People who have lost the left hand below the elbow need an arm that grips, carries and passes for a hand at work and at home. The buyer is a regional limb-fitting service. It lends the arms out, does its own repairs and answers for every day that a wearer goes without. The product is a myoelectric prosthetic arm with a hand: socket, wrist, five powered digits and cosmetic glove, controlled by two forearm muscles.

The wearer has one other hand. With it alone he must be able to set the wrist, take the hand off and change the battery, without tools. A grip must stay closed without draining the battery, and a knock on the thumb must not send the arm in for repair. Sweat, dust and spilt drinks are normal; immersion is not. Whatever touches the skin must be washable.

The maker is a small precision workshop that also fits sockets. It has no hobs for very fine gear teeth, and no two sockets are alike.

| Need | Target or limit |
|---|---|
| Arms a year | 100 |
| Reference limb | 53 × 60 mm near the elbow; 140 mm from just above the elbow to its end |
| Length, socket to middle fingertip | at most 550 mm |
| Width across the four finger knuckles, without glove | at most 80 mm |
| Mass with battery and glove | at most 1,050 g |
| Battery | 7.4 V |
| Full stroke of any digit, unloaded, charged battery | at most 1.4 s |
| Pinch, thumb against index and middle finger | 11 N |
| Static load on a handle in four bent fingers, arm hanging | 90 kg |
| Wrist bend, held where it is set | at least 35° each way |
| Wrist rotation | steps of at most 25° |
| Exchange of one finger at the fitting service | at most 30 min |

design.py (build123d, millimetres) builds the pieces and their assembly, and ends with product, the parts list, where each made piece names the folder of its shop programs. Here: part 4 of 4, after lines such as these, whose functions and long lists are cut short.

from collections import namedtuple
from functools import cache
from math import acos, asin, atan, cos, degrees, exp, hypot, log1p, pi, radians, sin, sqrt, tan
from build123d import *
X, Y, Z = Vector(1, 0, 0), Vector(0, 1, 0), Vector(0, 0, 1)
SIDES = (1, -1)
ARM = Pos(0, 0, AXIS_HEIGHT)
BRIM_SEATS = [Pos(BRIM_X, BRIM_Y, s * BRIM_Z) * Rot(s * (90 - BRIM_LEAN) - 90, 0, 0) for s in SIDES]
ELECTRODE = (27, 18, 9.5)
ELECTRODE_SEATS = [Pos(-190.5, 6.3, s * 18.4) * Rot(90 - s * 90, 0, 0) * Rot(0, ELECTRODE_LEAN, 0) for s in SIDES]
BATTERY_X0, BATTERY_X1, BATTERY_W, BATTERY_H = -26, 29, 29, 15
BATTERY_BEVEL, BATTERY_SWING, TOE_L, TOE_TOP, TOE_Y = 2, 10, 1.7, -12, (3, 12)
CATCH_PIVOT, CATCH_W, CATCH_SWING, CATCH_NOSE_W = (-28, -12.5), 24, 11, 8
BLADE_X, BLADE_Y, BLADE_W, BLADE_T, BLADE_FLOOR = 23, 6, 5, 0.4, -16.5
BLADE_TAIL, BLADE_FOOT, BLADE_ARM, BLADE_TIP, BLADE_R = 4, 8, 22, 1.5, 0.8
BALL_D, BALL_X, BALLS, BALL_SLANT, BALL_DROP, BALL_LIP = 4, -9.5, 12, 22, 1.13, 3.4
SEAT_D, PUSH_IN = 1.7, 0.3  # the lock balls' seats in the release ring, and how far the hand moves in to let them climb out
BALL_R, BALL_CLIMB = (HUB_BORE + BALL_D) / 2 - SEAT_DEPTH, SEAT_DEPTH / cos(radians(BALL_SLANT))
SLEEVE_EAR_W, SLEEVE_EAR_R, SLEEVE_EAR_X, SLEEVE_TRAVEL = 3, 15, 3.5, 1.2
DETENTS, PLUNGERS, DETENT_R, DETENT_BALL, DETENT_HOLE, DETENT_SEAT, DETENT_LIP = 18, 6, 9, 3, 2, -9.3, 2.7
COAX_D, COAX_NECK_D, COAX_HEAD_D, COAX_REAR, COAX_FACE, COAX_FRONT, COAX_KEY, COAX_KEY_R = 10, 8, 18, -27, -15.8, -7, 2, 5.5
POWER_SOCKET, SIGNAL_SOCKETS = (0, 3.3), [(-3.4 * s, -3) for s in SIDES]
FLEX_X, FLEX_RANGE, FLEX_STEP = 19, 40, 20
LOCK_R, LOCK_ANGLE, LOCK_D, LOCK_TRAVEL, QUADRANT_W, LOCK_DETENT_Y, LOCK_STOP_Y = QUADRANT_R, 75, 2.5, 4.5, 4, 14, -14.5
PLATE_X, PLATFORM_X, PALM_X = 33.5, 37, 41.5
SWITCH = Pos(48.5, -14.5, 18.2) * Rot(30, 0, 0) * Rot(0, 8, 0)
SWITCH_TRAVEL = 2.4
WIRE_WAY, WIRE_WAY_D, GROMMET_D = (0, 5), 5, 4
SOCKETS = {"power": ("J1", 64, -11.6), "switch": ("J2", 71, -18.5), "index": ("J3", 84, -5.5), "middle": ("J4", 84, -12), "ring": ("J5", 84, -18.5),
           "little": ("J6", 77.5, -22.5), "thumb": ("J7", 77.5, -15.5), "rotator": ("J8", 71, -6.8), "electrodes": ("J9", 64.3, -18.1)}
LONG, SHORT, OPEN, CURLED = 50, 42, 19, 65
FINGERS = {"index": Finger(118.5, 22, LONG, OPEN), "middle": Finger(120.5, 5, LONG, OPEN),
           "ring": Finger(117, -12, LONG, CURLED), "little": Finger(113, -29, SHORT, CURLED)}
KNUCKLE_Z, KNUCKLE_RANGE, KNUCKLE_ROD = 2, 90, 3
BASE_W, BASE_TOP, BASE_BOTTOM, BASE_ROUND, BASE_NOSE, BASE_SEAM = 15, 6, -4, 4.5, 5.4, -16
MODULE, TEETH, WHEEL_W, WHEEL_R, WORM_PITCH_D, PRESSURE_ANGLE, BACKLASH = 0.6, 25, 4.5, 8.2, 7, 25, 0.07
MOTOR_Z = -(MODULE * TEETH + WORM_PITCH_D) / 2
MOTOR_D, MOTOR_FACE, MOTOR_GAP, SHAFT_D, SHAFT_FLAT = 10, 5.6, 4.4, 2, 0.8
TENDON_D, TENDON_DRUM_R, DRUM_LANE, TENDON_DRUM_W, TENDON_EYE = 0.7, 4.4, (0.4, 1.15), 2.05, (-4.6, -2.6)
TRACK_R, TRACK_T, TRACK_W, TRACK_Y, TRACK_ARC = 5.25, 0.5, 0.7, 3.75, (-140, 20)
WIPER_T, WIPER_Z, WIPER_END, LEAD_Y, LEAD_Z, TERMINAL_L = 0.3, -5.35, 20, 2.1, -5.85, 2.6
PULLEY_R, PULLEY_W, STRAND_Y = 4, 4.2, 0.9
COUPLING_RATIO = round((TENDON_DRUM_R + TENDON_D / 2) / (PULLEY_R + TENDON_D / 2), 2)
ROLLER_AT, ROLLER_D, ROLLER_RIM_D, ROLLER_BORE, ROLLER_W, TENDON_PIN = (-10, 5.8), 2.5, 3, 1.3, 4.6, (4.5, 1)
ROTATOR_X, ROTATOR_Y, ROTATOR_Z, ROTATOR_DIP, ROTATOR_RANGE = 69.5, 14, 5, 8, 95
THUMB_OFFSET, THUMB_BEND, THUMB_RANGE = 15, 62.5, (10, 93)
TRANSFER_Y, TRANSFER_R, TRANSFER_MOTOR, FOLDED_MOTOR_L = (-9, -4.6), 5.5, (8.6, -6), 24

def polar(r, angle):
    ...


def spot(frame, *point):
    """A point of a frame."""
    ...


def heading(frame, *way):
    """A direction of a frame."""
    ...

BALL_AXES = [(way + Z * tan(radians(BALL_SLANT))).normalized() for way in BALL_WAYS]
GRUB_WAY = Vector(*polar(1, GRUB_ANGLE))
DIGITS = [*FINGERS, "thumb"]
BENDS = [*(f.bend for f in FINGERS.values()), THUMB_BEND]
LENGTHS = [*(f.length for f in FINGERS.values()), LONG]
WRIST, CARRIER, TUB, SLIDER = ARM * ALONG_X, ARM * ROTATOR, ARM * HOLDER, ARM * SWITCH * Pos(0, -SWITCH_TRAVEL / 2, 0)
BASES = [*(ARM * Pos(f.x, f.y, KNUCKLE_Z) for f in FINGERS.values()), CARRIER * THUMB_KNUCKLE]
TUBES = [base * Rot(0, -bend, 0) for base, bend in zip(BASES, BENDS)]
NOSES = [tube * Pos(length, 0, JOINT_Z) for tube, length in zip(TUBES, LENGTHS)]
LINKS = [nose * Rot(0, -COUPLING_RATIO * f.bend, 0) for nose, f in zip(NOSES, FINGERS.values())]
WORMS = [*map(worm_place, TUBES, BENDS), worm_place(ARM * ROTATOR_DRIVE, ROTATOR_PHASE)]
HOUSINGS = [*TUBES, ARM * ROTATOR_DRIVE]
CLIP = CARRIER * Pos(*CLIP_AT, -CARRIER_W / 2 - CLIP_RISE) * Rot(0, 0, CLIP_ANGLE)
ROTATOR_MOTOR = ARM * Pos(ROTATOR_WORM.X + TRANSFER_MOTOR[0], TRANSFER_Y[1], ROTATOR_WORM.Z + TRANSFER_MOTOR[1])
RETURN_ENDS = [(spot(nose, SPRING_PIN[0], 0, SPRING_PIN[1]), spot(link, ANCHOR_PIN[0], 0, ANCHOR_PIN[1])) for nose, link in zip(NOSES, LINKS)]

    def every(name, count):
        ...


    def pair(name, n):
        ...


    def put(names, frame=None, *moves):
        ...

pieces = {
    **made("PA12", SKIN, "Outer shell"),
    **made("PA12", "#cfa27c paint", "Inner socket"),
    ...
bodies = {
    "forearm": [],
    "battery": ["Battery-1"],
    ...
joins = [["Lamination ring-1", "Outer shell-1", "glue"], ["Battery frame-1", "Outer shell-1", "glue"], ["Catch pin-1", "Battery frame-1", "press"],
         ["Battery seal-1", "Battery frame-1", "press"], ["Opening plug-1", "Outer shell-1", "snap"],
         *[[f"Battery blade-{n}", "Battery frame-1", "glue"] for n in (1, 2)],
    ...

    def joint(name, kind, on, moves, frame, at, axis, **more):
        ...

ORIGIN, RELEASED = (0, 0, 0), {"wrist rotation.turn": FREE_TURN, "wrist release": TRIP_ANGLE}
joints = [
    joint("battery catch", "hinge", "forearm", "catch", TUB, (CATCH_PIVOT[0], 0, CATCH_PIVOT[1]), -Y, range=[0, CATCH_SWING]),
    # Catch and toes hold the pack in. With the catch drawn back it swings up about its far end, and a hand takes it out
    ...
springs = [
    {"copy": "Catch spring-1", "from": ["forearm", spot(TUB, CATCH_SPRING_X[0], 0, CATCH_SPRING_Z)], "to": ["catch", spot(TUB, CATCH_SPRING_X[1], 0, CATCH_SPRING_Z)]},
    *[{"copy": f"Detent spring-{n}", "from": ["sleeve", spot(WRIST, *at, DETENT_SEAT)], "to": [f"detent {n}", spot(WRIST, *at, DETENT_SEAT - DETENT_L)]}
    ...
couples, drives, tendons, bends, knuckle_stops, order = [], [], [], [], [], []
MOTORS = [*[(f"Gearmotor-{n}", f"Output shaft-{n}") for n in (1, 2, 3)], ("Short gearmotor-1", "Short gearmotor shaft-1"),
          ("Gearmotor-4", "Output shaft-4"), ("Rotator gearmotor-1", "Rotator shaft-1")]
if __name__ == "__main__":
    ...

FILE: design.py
    TUBE_COPIES = [*every("Finger tube", 3), "Short finger tube-1", "Thumb tube-1"]
    BASE_COPIES = [*every("Digit base", 4), "Thumb base-1"]

    def worm_drive(n, name, on, axis, rated, peak):
        """Lists a gearmotor and its worm, and gives the steps that fit them."""
        frame, way = HOUSINGS[n - 1], (Y if n == 6 else -Z) * 15
        bodies[f"{name} worm"] = [MOTORS[n - 1][1], f"Worm-{n}", f"Worm screw-{n}"]
        bodies[on] += pair("Worm bush", n)
        joins.extend([bush, "Platform-1" if n == 6 else f"Gear housing-{n}", "press"] for bush in pair("Worm bush", n))
        joins.append([f"Worm-{n}", MOTORS[n - 1][1], "glue"])
        joints.append(joint(f"{name} worm", "hinge", on, f"{name} worm", frame, (0, 0, MOTOR_Z), X))
        couples.append({"follows": f"{name} worm", "drive": axis, "ratio": TEETH, "between": [f"Worm-{n}", "Rotator wheel-1" if n == 6 else f"Worm wheel-{n}"]})
        drives.append({"joint": axis, "by": MOTORS[n - 1], "rated": rated, "peak": peak, "speed": 79, "brake": True})  # the self-locking worm is the brake
        return [*[put(bush, frame, X * 3 * s, way) for bush, s in zip(pair("Worm bush", n), SIDES)], put(f"Worm-{n}", frame, Z * -1.35, way),
                put(list(MOTORS[n - 1]), frame, X * 30), put(f"Worm screw-{n}", WORMS[n - 1], GRUB_WAY * 15)]

    # A motor gives 3.2 mN m an ampere: 1.5 at 0.47 A steady and 3 at the limit of 1 A, times 1600 at 21% efficiency; the short one is held to half.
    # it runs its strokes of a second on the pack's full 7.4 V: 21,000 rpm, which is 79 degrees a second
    for n, (name, base, tube, nose, bend) in enumerate(zip(DIGITS, BASES, TUBES, NOSES, BENDS), 1):
        thumb, short = name == "thumb", LENGTHS[n - 1] == SHORT
        root, (least, most) = ("carrier", THUMB_RANGE) if thumb else ("palm", (0, KNUCKLE_RANGE))
        base_copy, tube_copy, drums, tracks, wipers = BASE_COPIES[n - 1], TUBE_COPIES[n - 1], pair("Tendon drum", n), pair("Contact track", n), pair("Wiper", n)
        cap, block = "Thumb cap-1" if thumb else f"Knuckle cap-{n}", f"Wiper block-{n}"
        bodies[root] += [base_copy, f"Worm wheel-{n}", *drums, *tracks, f"Knuckle rod-{n}"]
        bodies[name] = [f"Gear housing-{n}", MOTORS[n - 1][0], block, *wipers, tube_copy, *pair("Tube screw", n), cap]
        joints.append(joint(f"{name} knuckle", "hinge", root, name, base, ORIGIN, -Y, range=[least - bend, most - bend]))
        knuckle_stops += [{"joint": f"{name} knuckle", "at": at - bend, "between": [f"Gear housing-{n}", met]}
                          for at, met in ((least, "Thumb stop-1" if thumb else base_copy), (most, base_copy))]
        joins += [[f"Knuckle rod-{n}", base_copy, "press"], [cap, f"Gear housing-{n}", "snap"], *[[wiper, block, "glue"] for wiper in wipers],
                  [MOTORS[n - 1][0], f"Gear housing-{n}", "glue"], [block, MOTORS[n - 1][0], "glue"],
                  *[[track, drum, "glue"] for track, drum in zip(tracks, drums)], *[[drum, f"Worm wheel-{n}", "glue"] for drum in drums]]
        bends += [list(touching) for touching in zip(wipers, tracks)]
        order.append({"group": f"{name} wheel", "steps": [put(f"Worm wheel-{n}"), *[put(piece, base, Y * 10 * s) for s, *both in zip(SIDES, drums, tracks) for piece in both]]})
        order.append({"group": f"{name} base", "steps": [put(base_copy), put(f"@{name} wheel", base, X * 20)]})
        order.append({"group": f"{name} wipers", "steps": [put(block), put(wipers, tube, Z * 5)]})
        steps = [put(f"Gear housing-{n}"), *worm_drive(n, name, name, f"{name} knuckle", *((0.25, 0.5) if short else (0.5, 0.98))),
                 put(f"@{name} wipers", tube, Z * 15), put(tube_copy, tube, X * 50), put(pair("Tube screw", n), tube, Z * 10),
                 put(f"@{name} base", tube, Z * 20), put(f"Knuckle rod-{n}", tube, Y * (20 if thumb else -20)), put(cap, tube, Z * -20)]
        if thumb:
            bodies[name] += ["Thumb tip-1", *every("Thumb pin", 2)]
            joins += [[pin, tube_copy, "press"] for pin in every("Thumb pin", 2)]
            steps += [put("Thumb tip-1", tube, X * 20), put(every("Thumb pin", 2), tube, Y * 20), put("Horn pin-1", base, Y * 20), put("Thumb stop-1", base, Z * 12)]
        else:
            link, end = LINKS[n - 1], f"{name} tip"
            tip, spring = "Index tip-1" if n == 1 else f"Fingertip-{n - 1}", f"Return spring-{n}" if bend == OPEN else f"Stretched return spring-{n - 2}"
            bodies[name] += [f"Tendon roller-{n}", f"Roller pin-{n}", f"Spring pin-{n}"]
            bodies[end] = [f"Middle link-{n}", f"Joint rod-{n}", f"Tendon pin-{n}", f"Anchor pin-{n}", tip, *pair("Tip screw", n), spring]
            joints.append(joint(f"{name} middle joint", "hinge", name, end, nose, ORIGIN, -Y, range=[COUPLING_RATIO * (least - bend), COUPLING_RATIO * (most - bend)]))
            couples.append({"follows": f"{name} middle joint", "drive": f"{name} knuckle", "ratio": COUPLING_RATIO, "cable": True})
            joins += [[f"Roller pin-{n}", tube_copy, "press"], [f"Spring pin-{n}", tube_copy, "press"],
                      *[[pin, f"Middle link-{n}", "press"] for pin in (f"Joint rod-{n}", f"Tendon pin-{n}", f"Anchor pin-{n}")]]
            springs.append({"copy": spring, "from": [name, RETURN_ENDS[n - 1][0]], "to": [end, RETURN_ENDS[n - 1][1]]})
            wrap, arm, beside = TENDON_DRUM_R + TENDON_D / 2, PULLEY_R + TENDON_D / 2, (WHEEL_W + sum(DRUM_LANE)) / 2
            # One loop of braided cord through the wheel's eye, knotted to length round the tendon pin; drawn as two strands
            tendons += [{"d": TENDON_D, "finish": "#d8d8d8 plastic", "through": [
                [root, spot(base, TENDON_EYE[0], s * beside, TENDON_EYE[1]), heading(base, 1, 0, -1).normalized()],
                *[[root, spot(base * Rot(0, -angle, 0), 0, s * beside, -wrap), heading(base * Rot(0, -angle, 0), X)] for angle in (-35, -10)],
                [name, spot(tube, 0, s * beside, -wrap), heading(tube, X)],
                [name, spot(nose, ROLLER_AT[0], s * (STRAND_Y + 0.4), ROLLER_AT[1] - (ROLLER_D + TENDON_D) / 2), heading(tube, X)],
                [name, spot(nose, -2, s * STRAND_Y, arm), heading(tube, X)],
                [end, spot(link, TENDON_PIN[0], s * STRAND_Y, TENDON_PIN[1]), heading(link, TENDON_PIN[1], 0, -TENDON_PIN[0]).normalized()]]} for s in SIDES]
            (start, anchor), side = RETURN_ENDS[n - 1], heading(link, Y)
            steps += [put(f"Tendon roller-{n}", tube, Z * 10), put([f"Roller pin-{n}", f"Spring pin-{n}"], tube, Y * 15), put(f"Middle link-{n}", link, X * 25),
                      put([f"Joint rod-{n}", f"Tendon pin-{n}", f"Anchor pin-{n}"], tube, Y * 20), put(spring, Location(), side.cross(anchor - start)),
                      put(tip, link, X * 25), put(pair("Tip screw", n), tube, Y * -15)]
        order.append({"group": name, "steps": steps})

    rotator = worm_drive(6, "rotator", "palm", "thumb rotation", 0.5, 0.98)
    order += [
        {"group": "spigot", "steps": [put("Rotator spigot-1"), *[put(f"{piece}-1", CARRIER, X * 15) for piece in ("Rotator wheel", "Clutch washer", "Clutch spring", "Clutch nut")]]},
        {"group": "thumb carrier", "steps": [
            put("Thumb carrier-1"), put(["Pivot bearing outer-1", "Pivot bearing inner-1"], CARRIER, X * 10), put("Lead clip-1", CARRIER, Z * -8),
            put("Thumb cover-1", CARRIER, Y * 25), put("@thumb", CARRIER, Y * 30), put(every("Thumb screw", 2), CARRIER, Y * -15)]},
        {"group": "platform", "steps": [  # the worm goes sideways into the wheel's throat
            put("Platform-1"), put("Platform bush-1", CARRIER, X * 15), *rotator[:2], put("@spigot", CARRIER, X * 20), *rotator[2:], put("Rotator screw-1", ARM, X * -10)]},
        {"group": "wrist plate", "steps": [
            put("Flexion block-1"), put(every("Block pin", 2), ARM, Y * 20), put("Wrist plate-1", ARM, X * 10), put("Grommet-1", ARM, X * 8), put(every("Block screw", 4), ARM, X * 12)]},
        {"group": "knuckle bar", "steps": [put("Knuckle bar-1"), put("Tie rod-1", ARM, X * -10)]},
        {"group": "palm fairing", "steps": [put("Palm fairing-1"), put(["Switch-1", "Switch slider-1"], SLIDER, Z * -10)]},
        {"group": "hand", "steps": [
            put("@platform"), put("@wrist plate", ARM, X * -10), put("Platform screw-1", ARM, X * -30), put("@thumb carrier", CARRIER, X * 20), put("Spigot screw-1", CARRIER, Z * 12),
            put("Chassis-1", ARM, Z * -45), put(every("Chassis screw", 2), ARM, X * -40), put("Carrier spacer-1", CARRIER, Y * -15),
            put(["Carrier pin-1", "Rotator stop-1"], CARRIER, X * 15), put("@knuckle bar", ARM, X * 20, Z * 40), put(every("Bar screw", 2), ARM, Z * -12),
            put("Chassis screw-3", ARM, X * -40), put("Control board-1", ARM, Y * -60), put(["Board screw-1", "Fairing post-1"], ARM, Z * 30),
            *[put(f"@{name}", ARM, X * 60) for name in FINGERS],
            put(every("Digit screw", 4), ARM, Z * 12), put("Thumb collar-1", ARM, (Y + Z) * 15)]},
        {"group": "battery frame", "steps": [
            put("Battery frame-1"), put("Battery seal-1", TUB, Z * 25), put(every("Battery blade", 2), TUB, Z * 25), put("Catch spring-1", TUB, X * 6, Z * 10),
            {**put("Battery-1", TUB, Z * 20), "turn": {"at": spot(TUB, BATTERY_X1, 0, 0), "axis": heading(TUB, Y), "angle": BATTERY_SWING}},
            put("Battery catch-1", TUB, Z * 20), put("Catch pin-1", TUB, Y * 40)]},
        *[{"group": f"electrode {n}", "steps": [put(f"Electrode-{n}"), put(f"Electrode strap-{n}", ARM * seat, Z * 6)]} for n, seat in enumerate(ELECTRODE_SEATS, 1)],
        {"group": "inner socket", "steps": [put("Inner socket-1"), *[put(f"@electrode {n}", ARM * seat, Z * 15) for n, seat in enumerate(ELECTRODE_SEATS, 1)]]},
        {"group": "coupling", "steps": [
            put("Coupling ring-1"), put("Coaxial plug-1", ARM, X * -20), put("Plug clip-1", WRIST, X * -8.5, Z * 20), put("Drag ring-1", ARM, X * 20), put("Trip pin-1", ARM, X * -8)]},
        {"group": "lamination ring", "steps": [put("Lamination ring-1"), put("Key pin-1", ARM, X * -10)]},
        {"group": "lock sleeve", "steps": [  # balls and springs stand in the staking die
            put(every("Detent ball", PLUNGERS)), put(every("Detent spring", PLUNGERS), ARM, X * 8), put("Lock sleeve-1", ARM, X * 12),
            put("Coaxial socket-1", ARM, X * -15)]},
        {"group": "flexion housing", "steps": [
            put("Flexion housing-1"), put("Lock bolt-1", ARM, Y * -50), *[put(f"Lock button-{n}", ARM, Y * -10 * s) for n, s in enumerate(SIDES, 1)],
            put("Lock stop-1", ARM, X * -10), put(["Lock plunger-1", "Lock plunger ball-1"], ARM, X * -10)]},
        put("Outer shell-1"), put("@lamination ring", ARM, X * 30), put("@battery frame", TUB, Z * 30), put("@inner socket", ARM, X * -160),
        *[step for n, seat in enumerate(BRIM_SEATS, 1) for step in (put(f"Brim nut-{n}", ARM * seat, Z * 12), put(f"Brim screw-{n}", ARM, heading(seat, Z * -22), X * -60))],
        put("@coupling", ARM, X * 35), put("Retaining ring-1", ARM, X * 10), put("Opening plug-1", ARM, Z * 15),
        put("Wrist hub-1", ARM, X * 25), *[put(f"Lock ball-{n}", WRIST, axis * -6, Z * 25) for n, axis in enumerate(BALL_AXES, 1)],
        {**put("Release ring-1", ARM, X * 30),  # with the hub pushed in, the balls give way into the race
         "aside": {"Wrist hub-1": X * -PUSH_IN, **{f"Lock ball-{n}": heading(WRIST, axis * BALL_CLIMB - Z * PUSH_IN) for n, axis in enumerate(BALL_AXES, 1)}}},
        put("@lock sleeve", ARM, X * 30), put(every("Release spring", 2), ARM, X * 8),
        put("Centring spring-1", ARM, X * 20), put("Centring piston-1", ARM, X * 15), put("@flexion housing", ARM, X * 20), put(every("Housing screw", 4), ARM, X * 30),
        put("@hand", ARM, X.rotate(Axis.Y, -LOCK_ANGLE) * 1.5, X * 35),  # the block passes over the bolt, and its middle notch is set down on it
        *[put(f"Stub pin-{n}", ARM, Y * 25 * s) for n, s in enumerate(SIDES, 1)], put(every("Stub screw", 2), ARM, Z * 25),
        put("Back fairing-1", ARM, Z * -30), put(every("Back screw", 2), ARM, Z * -10), put("@palm fairing", ARM, Z * 30), put("Fairing screw-1", ARM, Z * 12),
        put("Glove-1", ARM, Z * 60),
    ]

    def lead_end(copy, by, frame, at, out, row=None, **more):
        return {"on": copy, "by": by, "at": spot(frame, at), "out": heading(frame, out), **({"row": heading(frame, row)} if row else {}), **more}

    def board_end(name, **more):
        return {"board": "Control board-1", "ref": SOCKETS[name][0], "keyed": f"plug marked {SOCKETS[name][0]}", **more}

    def hold(by, copy, frame, at, along):
        return {"by": by, "on": copy, "at": spot(frame, at), "along": heading(frame, along).normalized()}

    def run(start, length, frame, points, end):
        return [start, length, *[spot(frame, point) for point in points], end]

    def motor_pair(name, plus, minus):
        return [[f"{name.upper()}_A", "board.1", plus, "AWG32 flex brown", 0.47], [f"{name.upper()}_B", "board.2", minus, "AWG32 flex black", 0.47]]

    # The forearm's leads are long enough to be plugged in outside the wrist
    harnesses = [
        {"name": "Battery lead", "after": "Battery blade-1",
         "ends": {**{pole: lead_end(f"Battery blade-{n}", "solder", TUB, (BLADE_X + BLADE_R, s * BLADE_Y, BLADE_FLOOR - 3.5), -X) for n, pole, s in zip((1, 2), ("plus", "minus"), SIDES)},
                  "wrist": lead_end("Coaxial plug-1", "JST EH 2", ARM, (COAX_REAR, *POWER_SOCKET), -X, Y)},
         "holds": {"frame": hold("glue", "Battery frame-1", TUB, (BLADE_X - 18, 0, BLADE_FLOOR - 2.7), -X)},
         "runs": [["plus", 20, "frame"], ["minus", 20, "frame"], run("frame", 130, ARM, [(-104, 10, 3), (-110, 12, -8), (-95, 12, -17), (-65, 10, -12), (-44, 2, 1)], "wrist")],
         "wires": [["VBAT", "plus", "wrist.1", "AWG24 silicone red", 2.6], ["GND", "minus", "wrist.2", "AWG24 silicone black", 2.6]]},
        *[{"name": f"Electrode lead {n}", "after": f"@electrode {n}",
           "ends": {"electrode": lead_end(f"Electrode-{n}", "lead", ARM * seat, (ELECTRODE[0] / 2, -4.8 * s, 8.85), X, Y, pitch=0.9),
                    "wrist": lead_end("Coaxial plug-1", "JST SH 3", ARM, (COAX_REAR, *SIGNAL_SOCKETS[n - 1]), -X, Y, keyed="either way; swapping them swaps open and close")},
           "holds": {"socket": hold("tape", "Inner socket-1", ARM, (-152, -1.5, 15.4 * s), (1, 0, -0.4 * s))},
           "runs": [["electrode", 30, "socket"], run("socket", 185, ARM, [(-130, -16, 6 * s), (-112, -3, 20 * s), (-94, -17, 5 * s), (-76, -6, 18 * s), (-58, -16, 4 * s), (-42, -3 * s, -4)], "wrist")],
           "wires": [[net, f"electrode.{pin}", f"wrist.{pin}", f"AWG30 silicone {colour}", 0.01] for pin, (net, colour) in enumerate((("VEL", "red"), (f"EMG{n}", "grey"), ("GND", "black")), 1)]}
          for n, s, seat in zip((1, 2), SIDES, ELECTRODE_SEATS)],
        {"name": "Wrist lead", "after": "@hand",
         "ends": {"wrist": lead_end("Coaxial socket-1", "lead", ARM, (COAX_FRONT, 0, 0), X, Y, pitch=1.2),
                  **{name: board_end(name, fitted_in_place=True) for name in ("power", "electrodes")}},
         "holds": {"grommet": {"by": "Grommet-1", "at": spot(ARM, (PLATE_X + PLATFORM_X) / 2, *WIRE_WAY), "along": X}},
         "runs": [{"via": run("wrist", 47, ARM, [(FLEX_X - 4, 0, 0)], "grommet"), "cover": "sleeve"}, run("grommet", 41, ARM, [(47, -2, 6), (56, -6, 7), (63, -10, 4)], "power"),
                  run("grommet", 48, ARM, [(46, -3, 4), (56, -11, 2), (62, -15, -1), (65, -18, -3)], "electrodes")],
         "wires": [[net, f"wrist.{pin}", *wire] for pin, (net, *wire) in enumerate((
             ("VBAT", "power.1", "AWG24 silicone red", 2.6), ("GND", "power.2", "AWG24 silicone black", 2.6), ("EMG1", "electrodes.1", "AWG32 flex grey", 0.01),
             ("EMG2", "electrodes.2", "AWG32 flex white", 0.01), ("VEL", "electrodes.3", "AWG32 flex orange", 0.02)), 1)]},
        {"name": "Rotator lead", "after": "Chassis-1",
         "ends": {"motor": lead_end("Rotator gearmotor-1", "lead", ROTATOR_MOTOR, (0, FOLDED_MOTOR_L, 0), Y, Z, pitch=0.8), "board": board_end("rotator", after="Fairing post-1")},
         "holds": {"can": hold("glue", "Rotator gearmotor-1", ROTATOR_MOTOR, (MOTOR_D / 2 + 0.6, 12, 0), -Y)},
         "runs": [run("motor", 23, ROTATOR_MOTOR, [(3, FOLDED_MOTOR_L + 3.2, 0.5), (6, FOLDED_MOTOR_L, 0)], "can"), run("can", 31, ARM, [(60, -3, -7.5), (63, -6, -3.5), (68, -6.8, -1.5)], "board")],
         "wires": motor_pair("rotator", "motor.1", "motor.2")},
        {"name": "Switch lead", "after": "Back screw-1",
         "ends": {"switch": lead_end("Switch-1", "solder", ARM * SWITCH, (2.75, 0, -5.5), X, Y, pitch=2), "board": board_end("switch")},
         "runs": [run("switch", 85, ARM, [(60, -12, 10), (72, -8, 7), (84, -6, 4), (88, -11, 3.5), (82, -14, 3), (72, -14.5, 1)], "board")],
         "wires": [["GATE", "switch.1", "board.1", "AWG32 flex yellow", 0.01], ["GND", "switch.2", "board.2", "AWG32 flex black", 0.01]]},
    ]
    # Each digit's lead: free length to the board and the points that it passes
    PALM_WAYS = [(45, [(97.5, 21.5, -3.5), (94.6, 17, -4), (94.6, 7, -4), (91, 1, -2.5), (86.5, -3.5, -1.5)]), (34, [(98, 1, -5), (91, -7, -4), (86.5, -10, -1.5)]),
                 (25, [(94, -12, -4), (87, -12, -3), (85, -15.5, -3)]), (27, [(88, -28, -3.5), (81, -24.5, -1.5)]), (56, [(72, 1, -3), (74, -8, -2), (70, -13, 3), (73, -16, 8), (78, -16, 3)])]
    for n, (name, base, tube, length, (free, points)) in enumerate(zip(DIGITS, BASES, TUBES, LENGTHS, PALM_WAYS), 1):
        u, w = polar(TRACK_R + TRACK_T / 2, TRACK_ARC[0])
        holds = {"base": hold("glue", BASE_COPIES[n - 1], base, (BASE_SEAM + 1, 0, BASE_BOTTOM - 0.6), -X)}
        runs = [run(pole, 12, base, [(-8.5, s * 3.2, -4.2)], "base") for pole, s in zip("AB", SIDES)]
        if name == "thumb":
            holds["carrier"] = {"by": "Lead clip-1", "at": CLIP.position, "along": heading(CLIP, X), "after": "Thumb screw-1"}
            runs.append(run("base", 24, CARRIER, [(-5.6, -2.6, -3), (-7, 0.5, -6), (-11, 0, -6.5), (-11, -3.5, -6)], "carrier"))
        harnesses.append({"name": f"{name.title()} lead", "after": f"@{name} wheel", "holds": holds, "wires": motor_pair(name, "A", "B"),
                          "ends": {**{pole: lead_end(track, "solder", base, (u, s * TRACK_Y, w), -X) for pole, s, track in zip("AB", SIDES, pair("Contact track", n))},
                                   "board": board_end(name, after="Digit screw-1")},
                          "runs": [*runs, run(list(holds)[-1], free, ARM, points, "board")]})
        harnesses += [{"name": f"{name.title()} motor wire {pole}", "after": f"@{name} wipers",
                       "ends": {"wiper": lead_end(wiper, "solder", tube, (WIPER_END, s * LEAD_Y, LEAD_Z + 0.3), X),
                                "motor": lead_end(MOTORS[n - 1][0], "lead", tube, (length - MOTOR_GAP - TERMINAL_L, s * LEAD_Y, LEAD_Z), -X)},
                       "runs": [["wiper", length - MOTOR_GAP - TERMINAL_L - WIPER_END - 1, "motor"]], "wires": [[f"{name.upper()}_{pole}", "wiper", "motor", f"AWG32 flex {colour}", 0.47]]}
                      for pole, colour, s, wiper in zip("AB", ("brown", "black"), SIDES, pair("Wiper", n))]

    def grip(*angles):
        return {f"{name} knuckle": angle - bend for name, angle, bend in zip(DIGITS, angles, BENDS)}

    product = {
        "name": "Below-elbow myoelectric prosthesis with five powered digits",
        "yearly": 100,
        "pieces": pieces, "bodies": bodies, "joins": joins, "joints": joints, "couples": couples, "drives": drives, "springs": springs, "bends": bends,
        "followers": [*[{"joint": f"detent {n}", "between": [f"Detent ball-{n}", "Coupling ring-1"], "toward": -1} for n in range(1, PLUNGERS + 1)],
                      {"joint": "drag ring", "between": ["Drag ring-1", "Release ring-1"], "pushed": True},
                      *[{"joint": f"ball {n}", "between": [f"Lock ball-{n}", "Release ring-1"], "toward": 1} for n in range(1, BALLS + 1)],
                      {"joint": "bolt detent", "between": ["Lock plunger ball-1", "Lock bolt-1"], "toward": -1},
                      {"joint": "wrist centring", "between": ["Centring piston-1", *every("Block pin", 2)], "toward": -1}],
        "stops": [*knuckle_stops, *[{"joint": "thumb rotation", "at": at, "between": ["Thumb carrier-1", "Rotator stop-1"]} for at in (0, ROTATOR_RANGE)],
                  *[{"joint": "wrist flexion", "at": s * FLEX_RANGE, "between": ["Wrist plate-1", "Flexion housing-1"]} for s in SIDES],
                  *[{"joint": "wrist lock", "at": at, "between": [button, "Flexion housing-1"]} for at, button in zip((LOCK_TRAVEL, 0), every("Lock button", 2))],
                  *[{"joint": "release latch", "at": at, "between": ["Lock sleeve-1", met]} for at, met in ((0, "Flexion housing-1"), (SLEEVE_TRAVEL, "Wrist hub-1"))],
                  *[{"joint": "switch", "at": at, "between": ["Switch slider-1", "Switch-1"]} for at in (0, SWITCH_TRAVEL)],
                  *[{"joint": "battery catch", "at": at, "between": ["Battery catch-1", "Battery frame-1"]} for at in (0, CATCH_SWING)],
                  {"joint": "battery.slide", "at": 0, "between": ["Battery-1", "Battery frame-1"]}],
        # VBAT: 7.4 V from the protected pack, 5 A at most, by the battery lead to the coaxial slip ring and by the wrist lead to J1.
        # VM: VBAT behind the 4 A fuse F1 and Q1, which the slide switch (switch lead, J2) turns on; switching off cuts drives and electrodes.
        # All six motors take 2.6 A from it at their rated load, and 2.9 A when all stall at once, as the choppers then run at half duty.
        # +3V3: from VM by U5, 20 mA, for the controller U1. The comparator U6 tells it when the pack falls under 6.6 V, and the sounder X1 warns the wearer.
        # Motors, by pulse width from VM, 0.47 A steady and chopped at 1 A (little finger: half): index J3 and middle J4 on U2, ring J5 and little J6 on U3, thumb J7 and
        # rotator J8 on U4. A digit's current passes its lead, two tracks, two wipers and its motor wires; the shunts R1 to R6 tell U1 that it has stalled.
        # VEL: VM behind the resettable 50 mA fuse F2, back through J9, the wrist lead and the slip ring's fifth pole to the electrodes.
        # EMG1 and EMG2 pass the electrode leads, the slip ring, J9 and dividers to analogue inputs of U1.
        "cables": tendons, "harnesses": harnesses, "order": order,
        "tools": [{"on": "Digit base-2", "at": spot(BASES[1], 0, 0, BASE_TOP), "payload_kg": 90}, {"on": "Thumb tip-1", "at": spot(NOSES[4], 23.5, 0, 7), "payload_kg": 1.1},
                  *[{"on": tip, "at": spot(link, 37.5, 0, 7), "payload_kg": 0.55} for tip, link in zip(("Index tip-1", "Fingertip-1"), LINKS)]],
        "carries": [{"on": every("Digit base", 4), "newtons": 883, "way": X}],
        "show": [
            {"move": {"switch": SWITCH_TRAVEL}, "seconds": 0.3},
            {"move": grip(0, 0, 0, 0, 15), "seconds": 0.9},  # open hand
            {"move": {"thumb rotation": 85, "wrist lock": LOCK_TRAVEL}, "seconds": 1.2},
            {"move": {**grip(57.2, 57.2, 88, 88, 40), "wrist flexion": FLEX_STEP}, "seconds": 1.2},  # tip pinch
            {"move": {"wrist lock": 0}, "seconds": 0.2},
            {"move": {"wrist rotation.turn": 60}, "seconds": 0.8},
            {"move": grip(5, 5, 5, 5, 20), "seconds": 1.2},  # letting go
            {"move": {"thumb rotation": 15, "wrist rotation.turn": 0}, "seconds": 1},
            {"move": grip(50, 80, 85, 88, 91.5), "seconds": 1.2},  # key grip
        ],
        "stands": False, "mounted": ["Inner socket-1"], "beside": ["Glove-1"],  # the wearer's stump holds the socket
        "spec": {"grams": 955, "volts": 7.4,
                 "loads": [{"joint": f"{name} knuckle", "newton_metres": 3.5} for name in FINGERS]},  # the handle bears 16 from the knuckles
    }
